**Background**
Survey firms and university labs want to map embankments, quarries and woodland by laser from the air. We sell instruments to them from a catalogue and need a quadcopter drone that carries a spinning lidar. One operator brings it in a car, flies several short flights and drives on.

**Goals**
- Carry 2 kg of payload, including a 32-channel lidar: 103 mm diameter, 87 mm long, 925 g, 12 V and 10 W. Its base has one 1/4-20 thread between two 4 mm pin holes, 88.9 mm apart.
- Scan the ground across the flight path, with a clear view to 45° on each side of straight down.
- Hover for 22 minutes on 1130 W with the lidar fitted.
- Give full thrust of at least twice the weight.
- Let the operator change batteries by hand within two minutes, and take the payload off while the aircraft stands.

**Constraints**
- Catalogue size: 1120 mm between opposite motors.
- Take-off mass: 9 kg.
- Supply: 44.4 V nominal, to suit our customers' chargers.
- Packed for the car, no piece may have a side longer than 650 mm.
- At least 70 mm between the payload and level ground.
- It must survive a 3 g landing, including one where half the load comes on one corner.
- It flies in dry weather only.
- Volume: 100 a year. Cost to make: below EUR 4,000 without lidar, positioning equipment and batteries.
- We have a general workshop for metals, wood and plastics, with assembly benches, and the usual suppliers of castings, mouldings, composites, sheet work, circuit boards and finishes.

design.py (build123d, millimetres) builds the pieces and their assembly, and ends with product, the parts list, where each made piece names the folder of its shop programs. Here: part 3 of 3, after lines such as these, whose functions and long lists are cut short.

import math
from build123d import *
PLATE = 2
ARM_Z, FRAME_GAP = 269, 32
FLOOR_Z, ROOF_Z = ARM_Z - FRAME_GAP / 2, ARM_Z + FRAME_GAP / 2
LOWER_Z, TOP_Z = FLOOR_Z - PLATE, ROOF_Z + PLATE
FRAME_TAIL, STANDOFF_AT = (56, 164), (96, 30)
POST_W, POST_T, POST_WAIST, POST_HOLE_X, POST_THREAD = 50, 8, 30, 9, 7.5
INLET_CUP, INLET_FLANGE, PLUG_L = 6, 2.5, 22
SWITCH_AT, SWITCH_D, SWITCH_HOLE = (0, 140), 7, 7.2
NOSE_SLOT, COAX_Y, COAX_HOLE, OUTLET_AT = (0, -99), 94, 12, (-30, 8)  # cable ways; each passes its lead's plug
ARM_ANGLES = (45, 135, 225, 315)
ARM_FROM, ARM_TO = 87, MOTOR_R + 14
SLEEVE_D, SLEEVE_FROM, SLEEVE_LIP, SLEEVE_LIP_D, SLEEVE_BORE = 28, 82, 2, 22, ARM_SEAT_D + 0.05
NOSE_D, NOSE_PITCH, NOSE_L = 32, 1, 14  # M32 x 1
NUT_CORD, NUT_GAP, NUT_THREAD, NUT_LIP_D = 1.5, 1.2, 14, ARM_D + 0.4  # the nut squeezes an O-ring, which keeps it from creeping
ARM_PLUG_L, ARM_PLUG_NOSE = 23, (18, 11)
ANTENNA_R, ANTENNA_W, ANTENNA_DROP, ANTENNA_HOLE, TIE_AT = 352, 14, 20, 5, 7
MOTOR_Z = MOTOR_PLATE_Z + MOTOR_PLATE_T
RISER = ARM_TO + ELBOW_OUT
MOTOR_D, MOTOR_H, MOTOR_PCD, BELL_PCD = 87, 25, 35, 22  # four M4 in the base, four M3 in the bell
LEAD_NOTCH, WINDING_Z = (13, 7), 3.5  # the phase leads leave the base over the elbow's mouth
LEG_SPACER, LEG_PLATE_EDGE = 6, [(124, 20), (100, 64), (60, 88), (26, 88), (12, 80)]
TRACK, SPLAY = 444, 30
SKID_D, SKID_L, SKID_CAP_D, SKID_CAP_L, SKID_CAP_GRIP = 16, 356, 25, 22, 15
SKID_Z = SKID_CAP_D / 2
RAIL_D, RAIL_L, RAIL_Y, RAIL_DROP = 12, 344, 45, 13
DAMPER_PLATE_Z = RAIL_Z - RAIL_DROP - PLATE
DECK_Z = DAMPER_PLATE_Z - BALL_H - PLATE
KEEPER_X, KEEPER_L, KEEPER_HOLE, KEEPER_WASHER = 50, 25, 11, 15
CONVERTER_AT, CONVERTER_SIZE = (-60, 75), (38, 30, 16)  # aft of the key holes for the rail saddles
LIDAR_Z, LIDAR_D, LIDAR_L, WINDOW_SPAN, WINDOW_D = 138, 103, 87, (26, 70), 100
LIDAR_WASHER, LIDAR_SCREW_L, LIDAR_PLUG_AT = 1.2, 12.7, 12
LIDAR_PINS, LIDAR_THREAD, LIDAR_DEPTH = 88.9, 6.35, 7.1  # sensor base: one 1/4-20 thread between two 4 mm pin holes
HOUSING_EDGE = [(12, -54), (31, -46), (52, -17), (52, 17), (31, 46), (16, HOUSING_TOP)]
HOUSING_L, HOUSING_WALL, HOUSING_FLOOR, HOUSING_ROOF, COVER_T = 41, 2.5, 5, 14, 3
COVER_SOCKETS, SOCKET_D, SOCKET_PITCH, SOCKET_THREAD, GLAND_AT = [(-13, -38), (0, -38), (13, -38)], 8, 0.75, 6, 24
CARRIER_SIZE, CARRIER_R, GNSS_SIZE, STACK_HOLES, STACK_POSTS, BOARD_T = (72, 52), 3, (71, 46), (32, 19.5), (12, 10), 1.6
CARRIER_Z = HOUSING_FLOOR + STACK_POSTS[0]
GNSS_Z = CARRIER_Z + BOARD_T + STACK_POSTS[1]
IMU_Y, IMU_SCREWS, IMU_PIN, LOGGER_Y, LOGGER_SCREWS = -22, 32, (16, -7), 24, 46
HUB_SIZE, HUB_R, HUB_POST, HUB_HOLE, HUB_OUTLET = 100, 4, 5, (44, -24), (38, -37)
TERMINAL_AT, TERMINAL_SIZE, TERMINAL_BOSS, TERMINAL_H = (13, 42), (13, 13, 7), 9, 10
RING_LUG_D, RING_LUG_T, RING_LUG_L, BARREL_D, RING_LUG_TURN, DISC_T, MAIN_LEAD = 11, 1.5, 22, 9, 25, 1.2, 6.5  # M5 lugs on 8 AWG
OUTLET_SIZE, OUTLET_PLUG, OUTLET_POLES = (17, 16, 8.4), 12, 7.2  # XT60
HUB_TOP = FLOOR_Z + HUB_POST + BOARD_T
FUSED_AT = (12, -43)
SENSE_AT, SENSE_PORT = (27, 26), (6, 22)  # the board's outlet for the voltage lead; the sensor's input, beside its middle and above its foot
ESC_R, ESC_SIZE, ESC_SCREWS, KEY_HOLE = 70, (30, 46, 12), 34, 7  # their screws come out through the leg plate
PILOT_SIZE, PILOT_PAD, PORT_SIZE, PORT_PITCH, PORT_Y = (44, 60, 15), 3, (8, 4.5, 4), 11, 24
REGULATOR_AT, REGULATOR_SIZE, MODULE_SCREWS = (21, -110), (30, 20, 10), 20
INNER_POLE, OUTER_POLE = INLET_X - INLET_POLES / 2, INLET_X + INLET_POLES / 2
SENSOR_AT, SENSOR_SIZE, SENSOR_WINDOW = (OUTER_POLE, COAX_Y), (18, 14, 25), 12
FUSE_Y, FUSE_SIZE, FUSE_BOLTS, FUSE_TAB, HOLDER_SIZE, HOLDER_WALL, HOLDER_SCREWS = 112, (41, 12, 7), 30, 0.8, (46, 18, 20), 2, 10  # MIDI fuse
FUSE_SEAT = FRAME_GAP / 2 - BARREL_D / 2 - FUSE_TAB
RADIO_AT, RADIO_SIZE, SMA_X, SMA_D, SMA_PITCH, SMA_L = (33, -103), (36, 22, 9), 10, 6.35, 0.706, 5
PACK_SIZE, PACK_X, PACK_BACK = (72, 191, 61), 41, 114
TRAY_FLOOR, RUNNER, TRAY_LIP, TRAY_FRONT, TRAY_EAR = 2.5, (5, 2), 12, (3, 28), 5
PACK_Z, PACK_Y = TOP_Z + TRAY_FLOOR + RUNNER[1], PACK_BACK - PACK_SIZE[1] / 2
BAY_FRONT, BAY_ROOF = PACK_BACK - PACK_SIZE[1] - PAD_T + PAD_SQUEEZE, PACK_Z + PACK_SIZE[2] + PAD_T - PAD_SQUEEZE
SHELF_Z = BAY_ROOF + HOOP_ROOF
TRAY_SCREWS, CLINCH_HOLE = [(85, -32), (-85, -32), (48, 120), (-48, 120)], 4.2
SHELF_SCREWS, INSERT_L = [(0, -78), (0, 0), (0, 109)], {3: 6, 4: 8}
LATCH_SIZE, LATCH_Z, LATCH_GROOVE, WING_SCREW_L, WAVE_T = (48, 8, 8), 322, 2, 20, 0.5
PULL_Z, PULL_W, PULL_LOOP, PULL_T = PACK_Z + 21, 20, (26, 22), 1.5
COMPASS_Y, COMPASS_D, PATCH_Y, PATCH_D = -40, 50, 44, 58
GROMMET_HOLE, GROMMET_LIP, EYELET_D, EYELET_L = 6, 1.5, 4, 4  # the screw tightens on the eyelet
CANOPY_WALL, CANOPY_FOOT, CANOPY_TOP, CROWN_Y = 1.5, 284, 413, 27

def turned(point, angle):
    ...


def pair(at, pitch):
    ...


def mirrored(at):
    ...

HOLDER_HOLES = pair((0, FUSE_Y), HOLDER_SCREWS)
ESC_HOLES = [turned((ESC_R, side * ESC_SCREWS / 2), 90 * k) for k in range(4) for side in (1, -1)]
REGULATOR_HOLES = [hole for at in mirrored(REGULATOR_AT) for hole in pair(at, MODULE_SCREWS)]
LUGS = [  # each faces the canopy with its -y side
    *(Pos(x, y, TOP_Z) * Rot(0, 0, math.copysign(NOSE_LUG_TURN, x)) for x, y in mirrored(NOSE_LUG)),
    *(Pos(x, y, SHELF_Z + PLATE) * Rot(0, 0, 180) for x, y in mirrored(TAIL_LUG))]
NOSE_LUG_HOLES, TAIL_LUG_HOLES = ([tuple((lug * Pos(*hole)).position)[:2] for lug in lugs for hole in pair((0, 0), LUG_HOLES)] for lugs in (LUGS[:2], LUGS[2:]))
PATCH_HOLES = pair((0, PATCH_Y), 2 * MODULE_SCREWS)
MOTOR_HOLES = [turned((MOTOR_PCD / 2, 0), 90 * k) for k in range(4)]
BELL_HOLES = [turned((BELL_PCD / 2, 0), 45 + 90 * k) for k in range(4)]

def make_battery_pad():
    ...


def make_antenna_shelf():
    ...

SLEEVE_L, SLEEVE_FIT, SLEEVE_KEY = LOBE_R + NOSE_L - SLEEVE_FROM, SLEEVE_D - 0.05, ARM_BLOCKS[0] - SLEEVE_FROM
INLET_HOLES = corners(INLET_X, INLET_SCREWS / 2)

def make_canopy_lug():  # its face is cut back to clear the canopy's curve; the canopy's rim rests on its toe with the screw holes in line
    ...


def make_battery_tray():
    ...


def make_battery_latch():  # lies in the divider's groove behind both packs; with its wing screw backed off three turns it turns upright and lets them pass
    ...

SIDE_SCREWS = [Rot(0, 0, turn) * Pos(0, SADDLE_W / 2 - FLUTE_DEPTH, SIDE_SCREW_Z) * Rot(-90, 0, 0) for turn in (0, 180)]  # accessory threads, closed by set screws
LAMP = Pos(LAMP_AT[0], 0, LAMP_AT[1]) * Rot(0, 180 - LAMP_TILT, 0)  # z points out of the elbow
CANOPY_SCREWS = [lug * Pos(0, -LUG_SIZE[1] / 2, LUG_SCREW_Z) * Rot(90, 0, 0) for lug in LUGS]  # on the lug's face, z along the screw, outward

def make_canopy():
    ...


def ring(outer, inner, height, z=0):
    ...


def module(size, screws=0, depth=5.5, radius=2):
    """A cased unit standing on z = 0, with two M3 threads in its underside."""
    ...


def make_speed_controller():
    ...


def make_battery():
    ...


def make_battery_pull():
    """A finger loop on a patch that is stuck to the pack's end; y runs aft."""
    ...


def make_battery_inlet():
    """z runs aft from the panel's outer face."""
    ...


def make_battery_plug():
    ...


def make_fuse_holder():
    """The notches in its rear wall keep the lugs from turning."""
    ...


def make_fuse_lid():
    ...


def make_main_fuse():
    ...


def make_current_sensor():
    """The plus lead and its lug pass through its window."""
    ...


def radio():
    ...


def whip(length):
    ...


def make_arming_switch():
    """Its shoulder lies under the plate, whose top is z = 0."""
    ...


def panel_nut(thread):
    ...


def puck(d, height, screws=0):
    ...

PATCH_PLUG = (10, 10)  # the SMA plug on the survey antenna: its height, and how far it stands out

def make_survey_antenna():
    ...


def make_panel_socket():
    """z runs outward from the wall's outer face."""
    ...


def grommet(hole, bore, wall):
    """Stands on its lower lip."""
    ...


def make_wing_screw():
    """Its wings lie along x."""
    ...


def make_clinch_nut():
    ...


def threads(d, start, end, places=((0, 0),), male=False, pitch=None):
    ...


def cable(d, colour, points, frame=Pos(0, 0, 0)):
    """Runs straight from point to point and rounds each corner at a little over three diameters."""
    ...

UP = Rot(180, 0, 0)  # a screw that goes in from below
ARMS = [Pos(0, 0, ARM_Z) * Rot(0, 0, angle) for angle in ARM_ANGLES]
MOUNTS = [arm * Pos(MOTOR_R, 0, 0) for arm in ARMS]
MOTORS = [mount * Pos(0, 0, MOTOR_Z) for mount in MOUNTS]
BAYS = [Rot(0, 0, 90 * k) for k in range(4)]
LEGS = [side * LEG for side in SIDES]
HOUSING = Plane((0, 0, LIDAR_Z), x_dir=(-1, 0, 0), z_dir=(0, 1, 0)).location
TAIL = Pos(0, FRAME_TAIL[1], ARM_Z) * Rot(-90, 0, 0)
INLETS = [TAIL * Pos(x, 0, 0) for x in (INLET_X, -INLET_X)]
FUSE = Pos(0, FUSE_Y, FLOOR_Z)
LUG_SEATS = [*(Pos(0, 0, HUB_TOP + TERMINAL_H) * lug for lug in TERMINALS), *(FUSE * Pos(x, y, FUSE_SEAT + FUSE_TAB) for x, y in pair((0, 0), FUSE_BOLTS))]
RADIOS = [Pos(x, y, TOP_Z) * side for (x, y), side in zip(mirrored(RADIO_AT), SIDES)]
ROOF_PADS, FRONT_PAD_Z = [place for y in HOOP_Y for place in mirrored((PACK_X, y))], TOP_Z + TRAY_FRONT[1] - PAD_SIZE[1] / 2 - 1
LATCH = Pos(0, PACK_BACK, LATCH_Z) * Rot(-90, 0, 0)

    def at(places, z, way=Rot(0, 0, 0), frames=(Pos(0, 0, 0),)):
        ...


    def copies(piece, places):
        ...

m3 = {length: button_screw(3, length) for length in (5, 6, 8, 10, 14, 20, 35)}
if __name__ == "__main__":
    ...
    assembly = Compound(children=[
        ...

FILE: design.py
        *copies(make_speed_controller(), at([(ESC_R, 0)], FLOOR_Z, Rot(0, 0, 90), BAYS)),  # Speed controller
        *copies(module(REGULATOR_SIZE, MODULE_SCREWS), at(mirrored(REGULATOR_AT), FLOOR_Z)),  # Regulator
        *copies(m3[6], at(ESC_HOLES + REGULATOR_HOLES + HOLDER_HOLES, LOWER_Z, UP)),  # Module screw
        Pos(*SENSOR_AT, FLOOR_Z) * make_current_sensor(),  # Current sensor-1
        FUSE * make_fuse_holder(),  # Fuse holder-1
        FUSE * Pos(0, 0, FUSE_SEAT) * make_main_fuse(),  # Main fuse-1
        FUSE * Pos(0, 0, HOLDER_SIZE[2]) * make_fuse_lid(),  # Fuse lid-1
        TAIL * make_panel_socket(),  # Service socket-1
        *copies(make_battery_inlet(), INLETS),  # Battery inlet
        *copies(m3[8], at(INLET_HOLES, INLET_FLANGE, frames=[TAIL])),  # Inlet screw
        *copies(make_battery_plug(), INLETS),  # Battery plug
        Pos(*SWITCH_AT, TOP_Z) * make_arming_switch(),  # Arming switch-1
        Pos(*SWITCH_AT, TOP_Z) * panel_nut(SWITCH_D),  # Switch nut-1
        RADIOS[0] * radio(),  # Telemetry radio-1
        RADIOS[0] * Pos(SMA_X, 0, RADIO_SIZE[2]) * whip(55),  # Telemetry antenna-1
        RADIOS[1] * radio(),  # Receiver-1
        RADIOS[1] * Pos(SMA_X, 0, RADIO_SIZE[2]) * whip(40),  # Receiver antenna-1

        Pos(0, 0, TOP_Z) * make_battery_tray(),  # Battery tray-1
        *copies(make_clinch_nut(), at(TRAY_SCREWS, ROOF_Z, UP)),  # Tray nut
        *copies(m3[8], at(TRAY_SCREWS, TOP_Z + TRAY_FLOOR)),  # Tray screw
        *copies(make_battery_pad(), at(ROOF_PADS, BAY_ROOF, UP) + at(mirrored((PACK_X, BAY_FRONT)), FRONT_PAD_Z, Rot(-90, 0, 0))),  # Battery pad
        *copies(make_battery(), at(mirrored((PACK_X, PACK_Y)), PACK_Z)),  # Battery
        *copies(make_battery_pull(), at(mirrored((PACK_X, PACK_BACK)), PULL_Z)),  # Battery pull
        LATCH * ring(5, 4, INSERT_L[4], -INSERT_L[4]),  # Latch insert-1
        LATCH * make_battery_latch(),  # Battery latch-1
        LATCH * Pos(0, 0, LATCH_SIZE[2]) * ring(9, 4.3, WAVE_T),  # Latch washer-1
        LATCH * Pos(0, 0, LATCH_SIZE[2] + WAVE_T) * make_wing_screw(),  # Latch screw-1
        *copies(ring(4, 3, INSERT_L[3], -INSERT_L[3]), at(SHELF_SCREWS, SHELF_Z)),  # Shelf insert
        *copies(m3[8], at(SHELF_SCREWS, SHELF_Z + PLATE)),  # Shelf screw
        Pos(0, 0, SHELF_Z) * make_antenna_shelf(),  # Antenna shelf-1
        Pos(0, COMPASS_Y, SHELF_Z + PLATE) * puck(COMPASS_D, 14),  # Compass-1
        Pos(0, PATCH_Y, SHELF_Z + PLATE) * make_survey_antenna(),  # Survey antenna-1
        *copies(m3[6], at(PATCH_HOLES, SHELF_Z, UP)),  # Antenna screw
        *copies(grommet(COAX_HOLE, 3, PLATE), [Pos(0, COAX_Y, z - GROMMET_LIP) for z in (LOWER_Z, SHELF_Z)]),  # Cable grommet
        *copies(make_canopy_lug(), LUGS),  # Canopy lug
        *copies(m3[8], at(NOSE_LUG_HOLES, ROOF_Z, UP) + at(TAIL_LUG_HOLES, SHELF_Z, UP)),  # Lug screw
        make_canopy(),  # Canopy-1
        *copies(grommet(GROMMET_HOLE, EYELET_D - 0.1, CANOPY_WALL), CANOPY_SCREWS),  # Canopy grommet
        *copies(ring(EYELET_D, 3.1, EYELET_L), CANOPY_SCREWS),  # Canopy eyelet
        *copies(m3[10], at([(0, 0)], EYELET_L, frames=CANOPY_SCREWS)),  # Canopy screw
    ])

    def named(piece, count=1, block=0):
        """The copies of a piece in blocks of so many: block 0 is the first arm, leg or place."""
        return [f"{piece}-{block * count + k + 1}" for k in range(count)]

    def span(piece, first, last):
        return [f"{piece}-{k}" for k in range(first, last + 1)]

    def made(name, material, finish, **more):
        return {name: {"folder": name.lower().replace(" ", "_"), "material": material, "finish": finish, **more}}

    def bought(name, what, finish, material, grams, **more):
        return {name: {"bought": what, "finish": finish, "material": material, "grams": grams, **more}}

    def fastener(size, *names):
        return {name: {"bought": size, "finish": "blackened steel"} for name in names}

    def post(name, length, grams, stud=0, finish="black paint"):
        ends = threads(3, 0, -stud, male=True) if stud else threads(3, 0, 9)
        kind = "male-female" if stud else "female-female"
        return bought(name, f"aluminium hexagon standoff M3 x {length}, {kind}", finish, "aluminium", grams, threads=ends + threads(3, length, length - min(length - 1, 9)))

    ALLOY = "aluminium 6061-T6"
    BLACK, GREY, RED, SILVER = (f"{colour} anodised" for colour in ("#1b1b1d", "#3a3a3e", "#b3181c", "#d4d4d0"))
    MOTOR = "brushless outrunner motor 8110, 24 slots 28 poles, 150 rpm/V, 44.4 V 30 A, with N42SH magnets, 0.2 mm laminations and two 688 bearings"
    SCANNER = "32-channel lidar with brushless spindle motor, 103 x 87, 12 V 10 W, IP67"
    MOTOR_FIXED = [("Motor base", 1), ("Motor stator", 1), ("Motor winding", 1), ("Motor bearing outer ring", 2)]
    MOTOR_TURNING = [("Motor bell", 1), ("Motor flux ring", 1), ("Motor magnets", 1), ("Motor shaft", 1), ("Motor bearing inner ring", 2)]
    LIDAR_TURNING = ["Lidar head-1", "Lidar electronics-1"]
    PROPELLERS = ["CCW propeller-1", "CW propeller-1", "CCW propeller-2", "CW propeller-2"]
    ROTOR_NAMES = ["rear left rotor", "rear right rotor", "front right rotor", "front left rotor"]
    UNDERSIDE = threads(3, 0, 5.5, pair((0, 0), MODULE_SCREWS))
    SMA_PORT = threads(SMA_D, RADIO_SIZE[2], RADIO_SIZE[2] - SMA_L - 1, [(SMA_X, 0)], pitch=SMA_PITCH)
    SMA_PLUG = threads(SMA_D, 0, -SMA_L, male=True, pitch=SMA_PITCH)

    pieces = {}
    for name in ("Lower plate", "Upper plate", "Leg plate", "Damper plate", "Deck", "Leg cheek", "Strut"):
        pieces |= made(name, "aluminium 7075-T6", BLACK)
    for name in ("Tail panel", "Arm block", "Arm cone", "Motor saddle", "Motor strap", "Motor plate", "Damper sleeve", "Propeller adapter", "Propeller cap", "Rail clamp base",
                 "Rail clamp cap", "Rail saddle", "Rail saddle cap", "Canopy lug", "Arm tube", "Tee", "Leg post", "Leg spacer"):
        pieces |= made(name, ALLOY, BLACK)
    for name in ("Arm elbow", "Antenna mount", "Rail grip", "Rail eye", "Battery tray", "Battery latch", "Terminal guard"):
        pieces |= made(name, "PA12", "black plastic")
    pieces |= {
        **made("Arm sleeve", ALLOY, BLACK, threads=threads(NOSE_D, SLEEVE_L, SLEEVE_L - NOSE_L, male=True, pitch=NOSE_PITCH)),
        **made("Arm nut", ALLOY, BLACK, threads=threads(NOSE_D, 0, NUT_THREAD, pitch=NOSE_PITCH)), **made("Antenna shelf", "phenolic laminate", "#141416 plastic"),
        **made("Nose post", ALLOY, GREY), **made("Leg root", ALLOY, RED), **made("Leg socket", ALLOY, RED),
        **made("Payload housing", ALLOY, SILVER), **made("Payload cover", ALLOY, SILVER), **made("Canopy", "ABS", "#e02412 paint"),
        **made("Damper bush", "silicone", "#c8301e rubber"), **made("Skid cap", "rubber EPDM", "black rubber"), **made("Battery pad", "felt", "black rubber"),
        **made("Distribution board", "FR4", "black plastic"), **made("Carrier board", "FR4", "green plastic"),
        **bought("Skid", f"carbon tube 16 x 14, sold cut to {SKID_L}", "#1b1b1d plastic", "carbon fibre", 26),
        **bought("Rail", f"carbon tube 12 x 10, sold cut to {RAIL_L}", "#1b1b1d plastic", "carbon fibre", 18),

        **bought("Motor base", MOTOR, BLACK, "aluminium", 46, threads=threads(4, 0, 7.5, MOTOR_HOLES)),
        **bought("Motor stator", MOTOR, "steel", "electrical steel", 82), **bought("Motor winding", MOTOR, "copper", "copper", 62),
        **bought("Motor bell", MOTOR, BLACK, "aluminium", 26, threads=threads(3, MOTOR_H, 18, BELL_HOLES)), **bought("Motor flux ring", MOTOR, "#1b1b1d paint", "steel", 44),
        **bought("Motor magnets", MOTOR, "chrome", "neodymium", 14), **bought("Motor shaft", MOTOR, "steel", "steel", 10),
        **bought("Motor bearing inner ring", MOTOR, "steel", "steel", 1.2), **bought("Motor bearing outer ring", MOTOR, "steel", "steel", 2.8),
        **bought("CCW propeller", "carbon propeller 22 x 7.4, anticlockwise", "#4a4a4e plastic", "carbon fibre", 48),
        **bought("CW propeller", "carbon propeller 22 x 7.4, clockwise", "#4a4a4e plastic", "carbon fibre", 48),
        **bought("Lidar base", SCANNER, SILVER, "aluminium", 290, threads=threads(LIDAR_THREAD, 0, LIDAR_DEPTH, pitch=1.27)),
        **bought("Lidar window", SCANNER, "#16283c plastic", "PC", 42), **bought("Lidar cap", SCANNER, SILVER, "aluminium", 108),
        **bought("Lidar plug", SCANNER, "black plastic", "PA6", 5), **bought("Lidar stator", SCANNER, "copper", "copper", 65),
        **bought("Lidar head", SCANNER, BLACK, "aluminium", 355), **bought("Lidar electronics", SCANNER, "green plastic", "FR4", 60),
        **bought("Inertial unit", "MEMS inertial measurement unit, 3.3 V", "aluminium", "aluminium", 14),
        **bought("Navigation board", "dual-frequency GNSS receiver board 71 x 46, 3.3 V 1.3 W", "green plastic", "FR4", 31),
        **bought("Logger", "logging computer module with Ethernet and card slot, 5 V 3 W", "aluminium", "aluminium", 18),
        **bought("Panel socket", "round panel socket M8 x 0.75 with its plug, multi-pole or coaxial", "chrome", "brass", 4, threads=threads(SOCKET_D, 0, -SOCKET_THREAD, male=True, pitch=SOCKET_PITCH)),
        **bought("Panel nut", "panel nut M8 x 0.75", "chrome", "brass", 0.6, threads=threads(SOCKET_D, 0, 2, pitch=SOCKET_PITCH)),
        **bought("Payload converter", "DC-DC converter, 18 to 60 V in, 12 V 3 A out", BLACK, "aluminium", 34, threads=UNDERSIDE),
        **bought("Regulator", "DC-DC converter, 18 to 60 V in, 5 V 3 A out", "aluminium", "aluminium", 14, threads=UNDERSIDE),
        **bought("Speed controller", "field-oriented brushless speed controller, 12S 60 A, with heat sink; set to limits of 28 A and 5000 rpm", BLACK, "aluminium", 45,
                 threads=threads(3, 0, 5.5, pair((0, 0), ESC_SCREWS))),
        **bought("Flight controller", "flight controller with three inertial sensors and barometer, 5 V 2.5 W", "#2c2c30 paint", "aluminium", 60),
        **bought("Controller pad", "self-adhesive damping pad 3 mm", "grey rubber", "foam", 1),
        **bought("Current sensor", "Hall current and voltage sensor with a 12 mm window, 60 V 200 A", "black plastic", "PA6", 20),
        **bought("Main fuse", "MIDI fuse 125 A 58 V", "black plastic", "PA6", 5),
        **bought("Fuse holder", "MIDI fuse holder, M5, 58 V 200 A", "black plastic", "PA6", 16,
                 threads=threads(3, 0, 5.5, pair((0, 0), HOLDER_SCREWS)) + threads(5, FUSE_SEAT, FUSE_SEAT - 8, pair((0, 0), FUSE_BOLTS))),
        **bought("Fuse lid", "push-on cover for a MIDI holder", "black plastic", "PA6", 2.5),
        **bought("Service socket", "USB panel socket M8 x 0.75 with its cap", "chrome", "brass", 4, threads=threads(SOCKET_D, 0, -SOCKET_THREAD, male=True, pitch=SOCKET_PITCH)),
        **bought("Telemetry radio", "telemetry radio 868 MHz with two antenna ports, 5 V 1 W", "aluminium", "aluminium", 15, threads=SMA_PORT),
        **bought("Receiver", "remote control receiver 2.4 GHz with two antenna ports, 5 V 0.5 W", "black plastic", "ABS", 12, threads=SMA_PORT),
        **bought("Telemetry antenna", "helical whip antenna 868 MHz, SMA", "black plastic", "TPE", 6, threads=SMA_PLUG),
        **bought("Receiver antenna", "quarter-wave whip antenna 2.4 GHz, SMA", "black plastic", "TPE", 5, threads=SMA_PLUG),
        **bought("Stub antenna", "SMA bulkhead socket", "brass", "brass", 4),
        **bought("Arm socket", "blind-mate power connector, male, 60 V: 3 pins of 40 A, 2 of 1 A and one coaxial", "black plastic", "PA6", 8),
        **bought("Arm plug", "blind-mate power connector, female, 60 V: 3 pins of 40 A, 2 of 1 A and one coaxial", "black plastic", "PA6", 10),
        **bought("Compass", "GNSS and compass module, 5 V 0.5 W", "black plastic", "ABS", 32),
        **bought("Survey antenna", "dual-frequency GNSS antenna, 3.3 V", "white plastic", "ABS", 70, threads=threads(3, 0, 5.5, pair((0, 0), 2 * MODULE_SCREWS))),
        **bought("Arm lamp", "LED indicator 5 mm with resistor, 5 V 20 mA", "clear", "PC", 0.3),
        **bought("Arming switch", "push switch with M7 bush, 5 V 0.1 A", "red plastic", "PA6", 3, threads=threads(SWITCH_D, -PLATE, 4, male=True, pitch=0.75)),
        **bought("Switch nut", "panel nut M7 x 0.75", "chrome", "brass", 0.8, threads=threads(SWITCH_D, 0, 2, pitch=0.75)),
        **bought("Battery", "lithium polymer battery 6S 22.2 V 12 Ah 15C, with protection and thermistor", "#101014 plastic", "plastic", 1600),
        **bought("Battery pull", "self-adhesive webbing pull loop, 20 wide", "#08080a plastic", "fabric", 2),
        **bought("Latch screw", f"wing screw DIN 316 M4 x {WING_SCREW_L}", "blackened steel", "steel", 5, threads=threads(4, 0, -WING_SCREW_L, male=True)),
        **bought("Battery inlet", "QS8 panel socket, 150 A", "black plastic", "PA6", 17), **bought("Battery plug", "QS8 anti-spark plug, 150 A", "black plastic", "PA6", 18),
        **bought("Motor outlet", "XT60 board socket, 60 A", "yellow plastic", "PA6", 4), **bought("Motor plug", "XT60 plug, 60 A", "yellow plastic", "PA6", 4),
        **bought("Power terminal", "press-fit board terminal M5, 16 pins, 180 A continuous", "brass", "brass", 10, threads=threads(5, TERMINAL_H, 1)),
        **bought("Ring lug", "insulated crimp ring lug M5, 10 mm2, 150 A", "copper", "copper", 4),
        **bought("Terminal washer", "conical spring washer DIN 6796 M5, 1.55 high when free", "steel", "steel", 0.7),
        **bought("Damper ball", "silicone damper ball 17 x 18, for 9 mm holes", "black rubber", "silicone", 3),
        **bought("Canopy grommet", "rubber grommet 4 x 9 for a 6 mm hole", "black rubber", "rubber", 0.2),
        **bought("Canopy eyelet", "brass spacer 3.1 x 4 x 4", "brass", "brass", 0.2),
        **bought("Cable grommet", "slit rubber grommet 3 x 15 for a 12 mm hole", "black rubber", "rubber", 0.8),
        **bought("Cable tie", "cable tie 2.5 x 140", "black plastic", "PA6", 0.3, flexible=True),
        **bought("Rail plug", "end plug for 12 x 1 tube", "black plastic", "ABS", 0.8),
        **post("Frame standoff", FRAME_GAP, 2), **post("Leg plate spacer", LEG_SPACER, 0.5, 8), **post("Keeper post", KEEPER_L, 1.4, finish="aluminium"),
        **post("Board post", HUB_POST, 0.4, 6), **post("Carrier post", STACK_POSTS[0], 0.8, 4.5), **post("Navigation post", STACK_POSTS[1], 0.7, 6),
        **bought("Keeper washer", f"penny washer 3.2 x {KEEPER_WASHER} x 1", "steel", "stainless steel", 1.3),
        **bought("Lidar diamond pin", "shouldered diamond locating pin, hardened and ground: head 4 x 5 with 1 mm lands, shank 3 m6 x 5", "steel", "steel", 0.6),
        **bought("Lidar washer", "support washer DIN 988 7 x 13 x 1.2", "steel", "steel", 0.9),
        **bought("Lidar screw", "socket cap screw 1/4-20 x 1/2", "steel", "stainless steel", 5, threads=threads(LIDAR_THREAD, 0, -LIDAR_SCREW_L, male=True, pitch=1.27)),
        **fastener("ISO7380 M3x5", "Board screw"),
        **fastener("ISO7380 M3x6", "Converter screw", "Unit screw", "Navigation screw", "Module screw", "Antenna screw", "Leg plate screw"),
        **fastener("ISO7380 M3x8", "Lower plate screw", "Upper plate screw", "Tray screw", "Rail base screw", "Keeper screw", "Cover screw", "Inlet screw", "Shelf screw", "Lug screw"),
        **fastener("ISO7380 M3x14", "Rail cap screw"), **fastener("ISO7380 M3x20", "Damper screw", "Rail saddle screw"), **fastener("ISO7380 M3x35", "Leg bolt"),
        **fastener("ISO7380 M4x8", "Housing screw"), **fastener("ISO7380 M4x12", "Outer root screw", "Motor screw"), **fastener("ISO4762 M4x50", "Inner root screw"),
        **fastener("ISO7380 M5x10", "Terminal screw"), **fastener("DIN137 M4", "Latch washer"),
        **fastener("ISO4762 M3x10", "Adapter screw"), **fastener("ISO10642 M3x20", "Propeller screw"), **fastener("ISO10511 M3", "Leg nut"), **fastener("ISO4032 M3", "Board nut"),
        "Canopy screw": {"bought": "ISO7380 M3x10", "finish": "stainless steel"}, "Pinch screw": {"bought": "ISO4762 M3x16", "finish": "stainless steel"},
        "Saddle set screw": {"bought": "ISO4026 M3x5", "finish": "stainless steel"}, "Arm nut ring": {"bought": "ORING 32x1.5", "finish": "black rubber"},
        "Tray nut": {"bought": "CLINCH M3"}, "Shelf insert": {"bought": "INSERT M3x6"}, "Latch insert": {"bought": "INSERT M4x8"},
        "Saddle dowel": {"bought": "ISO2338 3x12"}, "Inertial dowel": {"bought": "ISO2338 3x6"}, "Lidar dowel": {"bought": "ISO2338 4x10"},
        "Arm dowel": {"bought": "ISO2338 3x6"}, "Leg dowel": {"bought": "ISO2338 3x16"}, "Tee pin": {"bought": "ISO2338 3x26"},
    }

    joins = [["Rail grip-1", "Rail-1", "glue"], ["Rail eye-1", "Rail-2", "glue"], ["Inertial dowel-1", "Payload housing-1", "press"],
             ["Cable grommet-1", "Lower plate-1", "snap"], ["Cable grommet-2", "Antenna shelf-1", "snap"], ["Fuse lid-1", "Fuse holder-1", "press"],
             ["Lidar dowel-1", "Payload housing-1", "press"], ["Lidar diamond pin-1", "Payload housing-1", "press"]]
    for k in range(1, 5):
        joins += [*([f"{piece}-{k}", f"Arm tube-{k}", "glue"] for piece in ("Arm plug", "Arm cone", "Arm elbow")), [f"Arm lamp-{k}", f"Arm elbow-{k}", "glue"],
                  *([held, f"Arm sleeve-{k}", "glue"] for held in (f"Arm block-{k}", f"Arm block-{k + 4}", f"Arm socket-{k}")),
                  *([f"Arm dowel-{n}", f"Arm block-{n}", "press"] for n in (k, k + 4)), [f"Arm dowel-{k}", f"Arm sleeve-{k}", "press"],
                  [f"Saddle dowel-{k}", f"Motor saddle-{k}", "press"], *([strap, f"Arm tube-{k}", "clamp"] for strap in named("Motor strap", 2, k - 1)),
                  *([f"{cap}-{k}", f"Rail-{2 if k < 3 else 1}", "clamp"] for cap in ("Rail clamp cap", "Rail saddle cap")),
                  [f"Leg dowel-{k}", f"Leg spacer-{2 if k in (2, 3) else 1}", "press"], [f"Tray nut-{k}", "Upper plate-1", "press"],
                  [f"Skid cap-{k}", f"Skid-{(k + 1) // 2}", "press"], [f"Motor outlet-{k}", "Distribution board-1", "solder"],
                  [f"Canopy grommet-{k}", "Canopy-1", "snap"], [f"Canopy eyelet-{k}", f"Canopy grommet-{k}", "press"]]
    for k in (1, 2):
        joins += [[f"Antenna mount-{k}", f"Arm tube-{k + 2}", "glue"], [f"Stub antenna-{k}", f"Antenna mount-{k}", "glue"], [f"Cable tie-{k}", f"Arm tube-{k + 2}", "tie"],
                  [f"Tee-{k}", f"Skid-{k}", "glue"], [f"Tee-{k}", f"Strut-{k}", "glue"], [f"Tee pin-{k}", f"Tee-{k}", "press"], [f"Leg socket-{k}", f"Strut-{k}", "glue"],
                  [f"Rail plug-{k}", f"Rail-{k}", "glue"],
                  [f"Power terminal-{k}", "Distribution board-1", "press"], [f"Battery pull-{k}", f"Battery-{k}", "glue"]]
    joins += [[ball, plate, "snap"] for ball in named("Damper ball", 8) for plate in ("Deck-1", "Damper plate-1")]
    joins += [[pad, "Battery tray-1", "glue"] for pad in named("Battery pad", 6)] + [[insert, "Battery tray-1", "press"] for insert in [*named("Shelf insert", 3), "Latch insert-1"]]
    # These sit on adhesive foam or tape and peel off for a change
    joins += [[unit, seat, "glue"] for unit, seat in (
        ("Controller pad-1", "Distribution board-1"), ("Flight controller-1", "Controller pad-1"), ("Current sensor-1", "Lower plate-1"),
        ("Telemetry radio-1", "Upper plate-1"), ("Receiver-1", "Upper plate-1"), ("Compass-1", "Antenna shelf-1"))]
    # The plugs hold by their sprung contacts and are pulled by hand
    for plug, socket, count in (("Motor plug", "Motor outlet", 4), ("Battery plug", "Battery inlet", 2), ("Arm plug", "Arm socket", 4)):
        joins += [[*mated, "press"] for mated in zip(named(plug, count), named(socket, count))]

    ABOVE, BELOW, AFT, FORE, LEFT, RIGHT = (0, 0, 1), (0, 0, -1), (0, 1, 0), (0, -1, 0), (-1, 0, 0), (1, 0, 0)

    def put(names, way=None, travel=40):
        return {"put": [names] if isinstance(names, str) else names, **({"from": [round(v, 4) for v in way], "travel": travel} if way else {})}

    def group(name, *steps):
        return {"group": name, "steps": list(steps)}

    def of_motor(parts, k):
        return [copy for piece, count in parts for copy in named(piece, count, k)]

    def arm_groups(k):
        n, out, inward, bushes = k + 1, turned(RIGHT, ARM_ANGLES[k]), turned(LEFT, ARM_ANGLES[k]), named("Damper bush", 8, k)
        aerial = [put(f"Antenna mount-{k - 1}", BELOW), put(f"Stub antenna-{k - 1}", BELOW), {"put": [f"Cable tie-{k - 1}"], "in_place": "tied"}] if k > 1 else []
        return [
            group(f"drive {n}", put(of_motor(MOTOR_FIXED + MOTOR_TURNING, k)), put(f"Motor plate-{n}", BELOW), put(named("Motor screw", 4, k), BELOW),
                  put(f"Propeller adapter-{n}", ABOVE), put(named("Adapter screw", 4, k), ABOVE)),
            group(f"mount {n}", put(f"Motor saddle-{n}"), put(f"Saddle dowel-{n}", ABOVE),
                  *(put(screw, Plane(MOUNTS[k] * seat).z_dir) for screw, seat in zip(named("Saddle set screw", 2, k), SIDE_SCREWS)), put(bushes[:4], BELOW), put(bushes[4:], ABOVE),
                  put(named("Damper sleeve", 4, k), BELOW), put(f"@drive {n}", ABOVE), put(named("Damper screw", 4, k), BELOW)),
            group(f"arm {n}", put(f"Arm tube-{n}"), *(put(f"Arm {piece}-{n}", inward, 100) for piece in ("nut", "cone", "plug")), *aerial, put(f"@mount {n}", ABOVE, 60),
                  put(named("Motor strap", 2, k), BELOW), put(named("Pinch screw", 4, k), BELOW), put(f"Arm elbow-{n}", out, 60), put(f"Arm lamp-{n}", Plane(ARMS[k] * LAMP).z_dir, 20)),
            group(f"root {n}", put(f"Arm sleeve-{n}"), put(f"Arm socket-{n}", out, 90), put(f"Arm block-{n + 4}", inward, 80), put(f"Arm block-{n}", inward),
                  put([f"Arm dowel-{n}", f"Arm dowel-{n + 4}"], BELOW), put(f"Arm nut ring-{n}", out))]

    def leg_groups(k):
        n, head, tail = k + 1, turned(FORE, 180 * k), turned(AFT, 180 * k)
        up, bolts, nuts = Plane(LEGS[k]).z_dir, named("Leg bolt", 4, k), named("Leg nut", 4, k)
        return [
            group(f"leg {n}", put(f"Skid-{n}"), put(f"Tee-{n}", head, 230), put(f"Skid cap-{2 * n - 1}", head), put(f"Skid cap-{2 * n}", tail),
                  put(f"Strut-{n}", up), put(f"Tee pin-{n}", head), put(f"Leg socket-{n}", up, 60), put(f"Leg cheek-{2 * n - 1}", head),
                  put(bolts[2:], head), put(f"Leg cheek-{2 * n}", tail), put(nuts[2:], tail), put(f"Leg root-{n}", ABOVE), put(bolts[:2], head), put(nuts[:2], tail)),
            group(f"leg spacer {n}", put(f"Leg spacer-{n}"), put([f"Leg dowel-{n}", f"Leg dowel-{5 - n}"], ABOVE))]

    order = [
        *(step for k in range(4) for step in arm_groups(k)), *leg_groups(0), *leg_groups(1),
        group("undercarriage", put("Leg plate-1"), put(named("Rail clamp base", 4), BELOW), put(named("Rail base screw", 8), ABOVE),
              put("@leg 1", BELOW), put("@leg 2", BELOW), put(named("Outer root screw", 4), ABOVE), put("@leg spacer 1", ABOVE), put("@leg spacer 2", ABOVE)),
        group("power hub", put("Distribution board-1"), put(named("Motor outlet", 4) + named("Power terminal", 2), ABOVE), put("Controller pad-1", ABOVE),
              put("Flight controller-1", ABOVE), *(put(f"Motor plug-{k + 1}", turned(RIGHT, 90 * k)) for k in range(4))),
        group("tail", put("Tail panel-1"), put("Service socket-1", AFT), put(named("Battery inlet", 2), AFT), put(named("Inlet screw", 4), AFT)),
        group("roof", put("Upper plate-1"), put(named("Tray nut", 4), BELOW), put(span("Canopy lug", 1, 2), ABOVE), put(span("Lug screw", 1, 4), BELOW),
              put("Arming switch-1", BELOW), put("Switch nut-1", ABOVE), put(["Telemetry radio-1", "Receiver-1"], ABOVE), put(["Telemetry antenna-1", "Receiver antenna-1"], ABOVE)),
        group("shelf", put("Antenna shelf-1"), put("Cable grommet-2", ABOVE), put(span("Canopy lug", 3, 4), ABOVE), put(span("Lug screw", 5, 8), BELOW), put(["Survey antenna-1", "Compass-1"], ABOVE),
              put(named("Antenna screw", 2), BELOW)),
        group("tray", put("Battery tray-1"), put(named("Shelf insert", 3), ABOVE), put("Latch insert-1", AFT), put(span("Battery pad", 5, 6), AFT, 210),
              {"put": named("Battery pad", 4), "path": [[0, 0, -10], [0, 150, 0]]}, put("@shelf", ABOVE), put(named("Shelf screw", 3), ABOVE)),
        *(group(f"pack {n}", put(f"Battery-{n}"), put(f"Battery pull-{n}", AFT)) for n in (1, 2)),
        group("canopy", put("Canopy-1"), *(put(f"{piece}-{k + 1}", Plane(seat).z_dir, 20) for piece in ("Canopy grommet", "Canopy eyelet") for k, seat in enumerate(CANOPY_SCREWS))),
        group("cover", put("Payload cover-1"), *(put(socket, AFT) for socket in named("Panel socket", 3)), put(named("Panel nut", 3), FORE)),
        group("mapping unit", put("Payload housing-1"), put(["Lidar dowel-1", "Lidar diamond pin-1"], FORE), put("Inertial dowel-1", AFT, 50), put("Panel socket-4", LEFT),
              {"put": ["Panel nut-4"], "path": [[10, 0, 0], [0, 40, 0]]},
              put(["Lidar base-1", "Lidar window-1", "Lidar cap-1", "Lidar plug-1", "Lidar stator-1", *LIDAR_TURNING], FORE), put("Lidar washer-1", AFT, 60), put("Lidar screw-1", AFT, 60),
              put(named("Carrier post", 4), AFT, 50), put(["Inertial unit-1", "Logger-1"], AFT, 50), put(named("Unit screw", 4), AFT, 50), put("Carrier board-1", AFT),
              put(named("Navigation post", 4), AFT), put("Navigation board-1", AFT), put(named("Navigation screw", 4), AFT), put("@cover", AFT), put(named("Cover screw", 4), AFT)),
        *(group(f"rail {n}", put(f"Rail-{n}"), put(end, LEFT), put(f"Rail plug-{n}", RIGHT)) for n, end in ((1, "Rail grip-1"), (2, "Rail eye-1"))),
        group("carrier", put("Damper plate-1"), put(named("Rail saddle", 4), ABOVE), put(named("Rail saddle cap", 4), ABOVE), put(named("Rail saddle screw", 8), BELOW)),
        group("payload", put("Deck-1"), put("Payload converter-1", BELOW), put(named("Converter screw", 2), ABOVE), put(named("Keeper post", 2), ABOVE),
              put(span("Keeper screw", 1, 2), BELOW), put(named("Damper ball", 8), ABOVE), put("@mapping unit", BELOW), put(named("Housing screw", 4), ABOVE),
              put("@carrier", ABOVE), put(named("Keeper washer", 2), ABOVE), put(span("Keeper screw", 3, 4), ABOVE)),
        put("Lower plate-1"), put("Cable grommet-1", ABOVE),
        *(put(f"@root {n}", ABOVE) for n in range(1, 5)), put(named("Leg plate spacer", 8), BELOW),
        put(["Nose post-1"] + named("Frame standoff", 4), ABOVE), put("@tail", ABOVE), put(named("Lower plate screw", 16), BELOW),
        put(named("Board post", 4), ABOVE), put(named("Board nut", 4), BELOW),
        put(named("Speed controller", 4) + named("Regulator", 2) + ["Current sensor-1", "Fuse holder-1"], ABOVE), put(named("Module screw", 14), BELOW),
        put("@power hub", ABOVE), put(named("Board screw", 4), ABOVE), put(["Terminal guard-1", "Main fuse-1"], ABOVE),
        *(put(named(piece, 4), ABOVE) for piece in ("Ring lug", "Terminal washer", "Terminal screw")), put("Fuse lid-1", ABOVE),
        put("@undercarriage", BELOW), put(named("Leg plate screw", 8), BELOW), put(named("Leg post", 2), ABOVE),
        put("@roof", ABOVE), put(named("Upper plate screw", 24), ABOVE), put(named("Inner root screw", 4), ABOVE, 60),
        put("@tray", ABOVE), put(named("Tray screw", 4), ABOVE, 90),
        put("@canopy", ABOVE, 130), *(put(screw, Plane(seat).z_dir) for screw, seat in zip(named("Canopy screw", 4), CANOPY_SCREWS)),
        # From here on, as in the field
        put("@payload", BELOW, 260), put("@rail 1", LEFT, 300), put("@rail 2", LEFT, 300), put(named("Rail clamp cap", 4), BELOW, 260), put(named("Rail cap screw", 8), BELOW, 260),
        *(put(f"@arm {k + 1}", turned(RIGHT, angle), 100) for k, angle in enumerate(ARM_ANGLES)),
        put(PROPELLERS, ABOVE), put(named("Propeller cap", 4), ABOVE), put(named("Propeller screw", 8), ABOVE),
        put("@pack 1", AFT, 260), put("@pack 2", AFT, 260), *(put(piece, AFT) for piece in ("Battery latch-1", "Latch washer-1", "Latch screw-1")), put(named("Battery plug", 2), AFT)]

    #   44.4 V, 25 A in hover, 112 A for seconds: two 6S packs, each through its 150 A QS8 anti-spark plug, in series through the 125 A fuse; 8 AWG silicone
    #     wire through the Hall sensor to the distribution board's 180 A M5 terminals. Pulling either plug cuts all power.
    #   44.4 V, under 1 mA: an outlet fused at 0.5 A, a keyed plug and a 26 AWG pair to the Hall sensor's voltage input. The sensor reports volts and amperes
    #     to the flight controller, which lands the aircraft at 42 V, before the packs' protection cuts in.
    #   44.4 V, 28 A peak, four times: XT60 outlet, 14 AWG pair, 60 A speed controller, three 14 AWG phases through the arm's 40 A plug, its tube and its elbow
    #     to the motor. The controllers commutate without sensors and brake electrically; each holds its motor to 28 A and 5000 rpm at any pack voltage,
    #     shuts off on a short, and takes its command from the flight controller by a twisted pair.
    #   5 V, 3 A, twice: fused outlets, two regulators, the flight controller's two inputs. It feeds the receiver, telemetry radio, compass, current
    #     sensor and arm lamps. The arming switch goes to it and stops all four drives, as does the remote motor cut. Its USB port is led out to the tail panel.
    #   12 V, 3 A: fused XT30 outlet under the board, a slack lead across the dampers, the payload converter, the cover's socket and the carrier board,
    #     which feeds the lidar (12 V, with Ethernet and time pulse), the logger (5 V), and the GNSS board and inertial unit (3.3 V).
    cables = []
    PLUG_END, INLET_END, PACK_LEAD_Z = FRAME_TAIL[1] + INLET_FLANGE + PLUG_L, FRAME_TAIL[1] - POST_T - INLET_CUP, PACK_Z + 47
    for x, colour in ((OUTER_POLE, "red"), (INNER_POLE, "black"), (-INNER_POLE, "red"), (-OUTER_POLE, "black")):
        tail = x + math.copysign(INNER_POLE, x)
        cables.append(cable(MAIN_LEAD, colour, [(tail, PACK_BACK, PACK_LEAD_Z), (tail, PLUG_END + 22, PACK_LEAD_Z), (x, PLUG_END + 22, ARM_Z), (x, PLUG_END, ARM_Z)]))
    for side, colour, seat in ((1, "red", LUG_SEATS[0]), (-1, "black", LUG_SEATS[1])):
        barrel = [tuple((seat * Pos(0, RING_LUG_L + ahead, BARREL_D / 2)).position) for ahead in (6, 0)]
        cables += [cable(MAIN_LEAD, "red", [(side * INNER_POLE, INLET_END, ARM_Z), (side * INNER_POLE, FUSE_Y + RING_LUG_L, ARM_Z)]),
                   cable(MAIN_LEAD, colour, [(side * OUTER_POLE, INLET_END, ARM_Z), (side * OUTER_POLE, 82, ARM_Z), *barrel])]
    PILOT_X, PILOT_Y, PILOT_Z, PILOT_TOP = PILOT_SIZE[0] / 2, PILOT_SIZE[1] / 2, HUB_TOP + PILOT_PAD + 11, HUB_TOP + PILOT_PAD + PILOT_SIZE[2]
    ESC_END, ESC_IN, LEAD_Z = ESC_SIZE[1] / 2, ESC_R - ESC_SIZE[0] / 2, FLOOR_Z + 6
    PLUG_X, PLUG_Z, ARM_WIRED = HUB_OUTLET[0] + OUTLET_SIZE[0] / 2 + OUTLET_PLUG, HUB_TOP + OUTLET_SIZE[2] / 2, ARM_FROM + ARM_PLUG_L
    LAMP_IN, LAMP_LEAD = ((Pos(ARM_TO, 0, ARM_Z) * LAMP * Pos(0, 0, -z)).position for z in (2.5, 6.5))
    for k, bay in enumerate(BAYS):

        def in_arm(*points):
            """Along the arm, across it and above its axis, as seen from the bay before it."""
            return [turned((r, across, ARM_Z + up), 45) for r, across, up in points]

        for side, colour in ((1, "red"), (-1, "black")):
            x, y = ESC_R + 3 - 3 * side, HUB_OUTLET[1] + side * OUTLET_POLES / 2
            cables.append(cable(3, colour, [(PLUG_X, y, PLUG_Z), (x, y, PLUG_Z), (x, -ESC_END, LEAD_Z + 2)], bay))
        for side in (1, 0, -1):
            x, across = ESC_IN + 7 - 4 * side, 3.2 * side
            cables += [cable(3, "black", [(x, ESC_END, LEAD_Z), (x, ESC_END + 6, LEAD_Z + 1), *in_arm((72 - 2 * side, across, 0), (SLEEVE_FROM, across, 0))], bay),
                       cable(3, "black", in_arm((ARM_WIRED, across, 0), (ARM_TO + 9, across, 0), (RISER, across, 11), (RISER, across, MOTOR_Z + WINDING_Z)), bay)]
        face = PILOT_Y if k % 2 else PILOT_X
        cables += [cable(1.5, "white", [(ESC_IN, 0, LEAD_Z + 4), (ESC_IN - 5, 0, LEAD_Z + 4), (ESC_IN - 5, 0, PILOT_Z), (face, 0, PILOT_Z)], bay),
                   cable(1.2, "grey", in_arm((22, 0, PILOT_TOP - ARM_Z), (22, 0, 12.5), (62, 0, 12.5), (74, 4, 7), (SLEEVE_FROM, 4, 7)), bay),
                   cable(1.2, "grey", [*in_arm((ARM_WIRED, 4, 7), (120, 4, 7), (140, 8, 0), (160, 0, -5), (ARM_TO - 12, 0, -5), (ARM_TO + 3, 0, -3)),
                                       turned(tuple(LAMP_LEAD), 45), turned(tuple(LAMP_IN), 45)], bay)]
    for side in (1, -1):
        port, regulator, roof = side * (RADIO_AT[0] - RADIO_SIZE[0] / 2), REGULATOR_AT[1] + REGULATOR_SIZE[1] / 2, ROOF_Z - 4
        along = [turned((r, side * across, ARM_Z + up), 270 + 45 * side) for r, across, up in (
            (64, 0, 6), (SLEEVE_FROM, 0, 6), (ARM_WIRED, 0, 6), (ANTENNA_R - 40, 0, 6), (ANTENNA_R - 25, 7, 5), (ANTENNA_R - 12, 7, -6), (ANTENNA_R, 0, -6.5),
            (ANTENNA_R, 0, 5 - ANTENNA_DROP))]
        cables += [
            cable(1.5, "black", [(port, RADIO_AT[1] + 6, TOP_Z + 5), (side * 8, RADIO_AT[1] + 6, TOP_Z + 5), (side * 8, RADIO_AT[1] + 6, roof - 3), (side * 8, -45.3, roof - 3), *along[:2]]),
            cable(1.5, "black", along[2:]),
            cable(1.5, "grey", [(port, RADIO_AT[1] - 2, TOP_Z + 5), (side * 4, RADIO_AT[1] - 2, TOP_Z + 5), (side * 4, RADIO_AT[1] - 2, roof), (side * 4, -50, roof), (side * 4, -38, PILOT_Z), (side * 4, -PILOT_Y, PILOT_Z)]),
            cable(2, "red", [(side * FUSED_AT[0], FUSED_AT[1], HUB_TOP), (side * FUSED_AT[0], FUSED_AT[1], ARM_Z + 3), (side * FUSED_AT[0], -86, ARM_Z + 3), (side * FUSED_AT[0], -94.5, LEAD_Z), (side * FUSED_AT[0], regulator, LEAD_Z)]),
            cable(2, "grey", [(side * 17, regulator, LEAD_Z), (side * 17, -94.5, LEAD_Z), (side * 17, -86, PILOT_Z), (side * 17, -PILOT_Y, PILOT_Z)])]

    def into_port(k):
        """Down into one of the flight controller's three rear sockets."""
        return [(k * PORT_PITCH, PORT_Y, ROOF_Z - 2), (k * PORT_PITCH, PORT_Y, PILOT_TOP - PORT_SIZE[2])]

    COAX_Z = SHELF_Z + PLATE + PATCH_PLUG[0]
    SENSE_X, SENSE_Z = SENSOR_AT[0] + SENSE_PORT[0], FLOOR_Z + SENSE_PORT[1]
    SOCKET_END, SOCKET_Z, CONVERTER_X = HOUSING_L + COVER_T + 10, LIDAR_Z + COVER_SOCKETS[0][1], CONVERTER_AT[0] + CONVERTER_SIZE[0] / 2
    cables += [
        cable(1.5, "grey", [(*SENSOR_AT, FLOOR_Z + SENSOR_SIZE[2]), (*SENSOR_AT, ROOF_Z - 2), *into_port(1)]),
        cable(1.5, "red", [(*SENSE_AT, HUB_TOP), (*SENSE_AT, SENSE_Z), (SENSE_X, HUB_SIZE / 2, SENSE_Z), (SENSE_X, SENSOR_AT[1] - SENSOR_SIZE[1] / 2, SENSE_Z)]),
        cable(1.5, "grey", [(*SWITCH_AT, TOP_Z - 19), (*SWITCH_AT, LEAD_Z), (-35, 134, LEAD_Z), (-35, 100, LEAD_Z), (-35, 80, ROOF_Z - 2), *into_port(-1)]),
        cable(1.5, "black", [(0, FRAME_TAIL[1] - SOCKET_THREAD, ARM_Z), (0, INLET_END, ARM_Z), (0, INLET_END, ROOF_Z - 2), (-31, INLET_END, ROOF_Z - 2), (-31, 80, ROOF_Z - 2), *into_port(0)]),
        cable(2.5, "black", [(0, COMPASS_Y - COMPASS_D / 2, SHELF_Z + 7), (0, NOSE_SLOT[1], SHELF_Z + 7), (0, NOSE_SLOT[1], PILOT_Z + 2), (0, -PILOT_Y, PILOT_Z + 2)]),
        cable(2.5, "black", [(0, PATCH_Y + PATCH_D / 2 + PATCH_PLUG[1], COAX_Z), (0, COAX_Y, COAX_Z), (0, COAX_Y, DAMPER_PLATE_Z), (0, COAX_Y + 8, DECK_Z),
                             (0, COAX_Y - 10, SOCKET_Z), (0, SOCKET_END, SOCKET_Z)]),
        cable(2.5, "red", [(*OUTLET_AT, FLOOR_Z + HUB_POST), (*OUTLET_AT, DECK_Z + 11), (OUTLET_AT[0], 54, DECK_Z + 11), (OUTLET_AT[0], 54, DECK_Z - 8), (OUTLET_AT[0], 72, DECK_Z - 8),
                           (CONVERTER_X, 72, DECK_Z - 8)]),
        cable(2.5, "black", [(CONVERTER_X, 80, DECK_Z - 8), (-COVER_SOCKETS[2][0], 80, DECK_Z - 8), (-COVER_SOCKETS[2][0], 80, SOCKET_Z), (-COVER_SOCKETS[2][0], SOCKET_END, SOCKET_Z)]),
        cable(3.5, "black", [(-LIDAR_D / 2 - 10, -LIDAR_PLUG_AT, LIDAR_Z), (-74, -LIDAR_PLUG_AT, LIDAR_Z), (-74, GLAND_AT, LIDAR_Z), (-HOUSING_EDGE[2][0] - 10, GLAND_AT, LIDAR_Z)])]
    INSIDE, CARRIER_TOP, EDGE = HOUSING_L + COVER_T - SOCKET_THREAD, CARRIER_Z + BOARD_T + 2, CARRIER_SIZE[1] / 2

    def service_loop(side):
        """170 long and folded under the cover, so that the cover lies beside the housing while its leads are plugged."""
        x, y = COVER_SOCKETS[1 + side]
        return [(x, y, INSIDE), (x, y, 31), (side * 26, -33, 31), (side * 34, -22, 37), (side * 34, 24, 37), (side * 20, 24, 37), (side * 17, -29, 37),
                (x, -29, CARRIER_TOP), (x, 3 - EDGE, CARRIER_TOP)]

    cables += [cable(1.2, colour, points, HOUSING) for colour, points in (
        ("red", service_loop(1)), ("grey", service_loop(-1)),
        ("black", [(*COVER_SOCKETS[1], INSIDE), (*COVER_SOCKETS[1], 30), (-8, -31, 30), (-8, -22, 39.5), (-8, 26, 39.5), (6, 26, 39.5), (6, -28, 39.5), (6, -28, GNSS_Z + 3), (6, -17, GNSS_Z + 3)]),
        ("grey", [(0, IMU_Y - 12, HOUSING_FLOOR + 5), (0, IMU_Y - 17, HOUSING_FLOOR + 5), (0, IMU_Y - 17, CARRIER_TOP), (0, 3 - EDGE, CARRIER_TOP)]),
        ("grey", [(0, LOGGER_Y + 13, HOUSING_FLOOR + 5), (0, LOGGER_Y + 17.2, HOUSING_FLOOR + 5), (0, LOGGER_Y + 17.2, CARRIER_TOP), (0, EDGE - 3, CARRIER_TOP)]),
        ("grey", [(HOUSING_EDGE[2][0] - SOCKET_THREAD, 0, GLAND_AT), (44, 0, GLAND_AT), (39, 0, CARRIER_TOP), (CARRIER_SIZE[0] / 2 - 3, 0, CARRIER_TOP)]),
        ("grey", [(-23, 0, GNSS_Z + 3), (-42, 0, GNSS_Z + 3), (-42, 0, CARRIER_TOP), (3 - CARRIER_SIZE[0] / 2, 0, CARRIER_TOP)]))]

    def spin(turns):
        """Neighbouring rotors turn opposite ways."""
        return {name: 360 * turns * (-1) ** k for k, name in enumerate(ROTOR_NAMES)}

    product = {
        "name": "Survey quadcopter with lidar",
        "yearly": 100,
        "pieces": pieces,
        "bodies": {
            "frame": ["Lower plate-1"],
            **{name: [*of_motor([*MOTOR_TURNING, ("Propeller adapter", 1), ("Adapter screw", 4), ("Propeller cap", 1), ("Propeller screw", 2)], k), PROPELLERS[k]]
               for k, name in enumerate(ROTOR_NAMES)},
            "lidar head": LIDAR_TURNING},
        "joins": joins,
        "joints": [*({"name": name, "type": "hinge", "on": "frame", "moves": name, "at": list(motor.position), "axis": ABOVE} for name, motor in zip(ROTOR_NAMES, MOTORS)),
                   {"name": "lidar head", "type": "hinge", "on": "frame", "moves": "lidar head", "at": [0, -LIDAR_L / 2, LIDAR_Z], "axis": FORE}],
        # 150 rpm/V is 0.064 N m/A: 16 A give 1.0 N m and the controller's limit of 28 A gives 1.8 N m, 6.2 kg of thrust at 5000 rpm; hover takes 0.7 N m at 3200 rpm
        "drives": [*({"joint": name, "by": [f"Motor stator-{k + 1}", f"Motor magnets-{k + 1}"], "rated": 1.0, "peak": 1.8, "speed": 30000} for k, name in enumerate(ROTOR_NAMES)),
                   {"joint": "lidar head", "by": ["Lidar stator-1", "Lidar head-1"], "rated": 0.02, "peak": 0.06, "speed": 7200}],
        "tools": [{"on": "Deck-1", "at": [0, 0, DECK_Z], "payload_kg": 2}],
        "balances": True,
        "cables": cables,
        "order": order,
        "show": [{"move": {"lidar head": 360}, "seconds": 1}, {"move": {**spin(1), "lidar head": 1080}, "seconds": 1.5},
                 {"move": {**spin(7), "lidar head": 2880}, "seconds": 3.5, "steady": True}],
        # Loads, on one of each kind: a motor's full thrust, and a landing at 3 g on a leg, on one end of a skid, on the payload and on a battery.
        "spec": {"grams": 9000, "volts": 44.4, "watts": 1130, "run_hours": 0.37,
                 "loads": [{"on": "Motor plate-2", "newtons": 61, "way": ABOVE}, {"on": "Leg post-1", "newtons": 150, "way": BELOW},
                           {"on": "Skid-1", "newtons": 150, "way": ABOVE, "at": [TRACK / 2, SKID_CAP_GRIP - SKID_L / 2, SKID_Z]},
                           {"on": "Payload housing-1", "newtons": 59, "way": BELOW}, {"on": "Battery-1", "newtons": 47, "way": BELOW}]},
    }
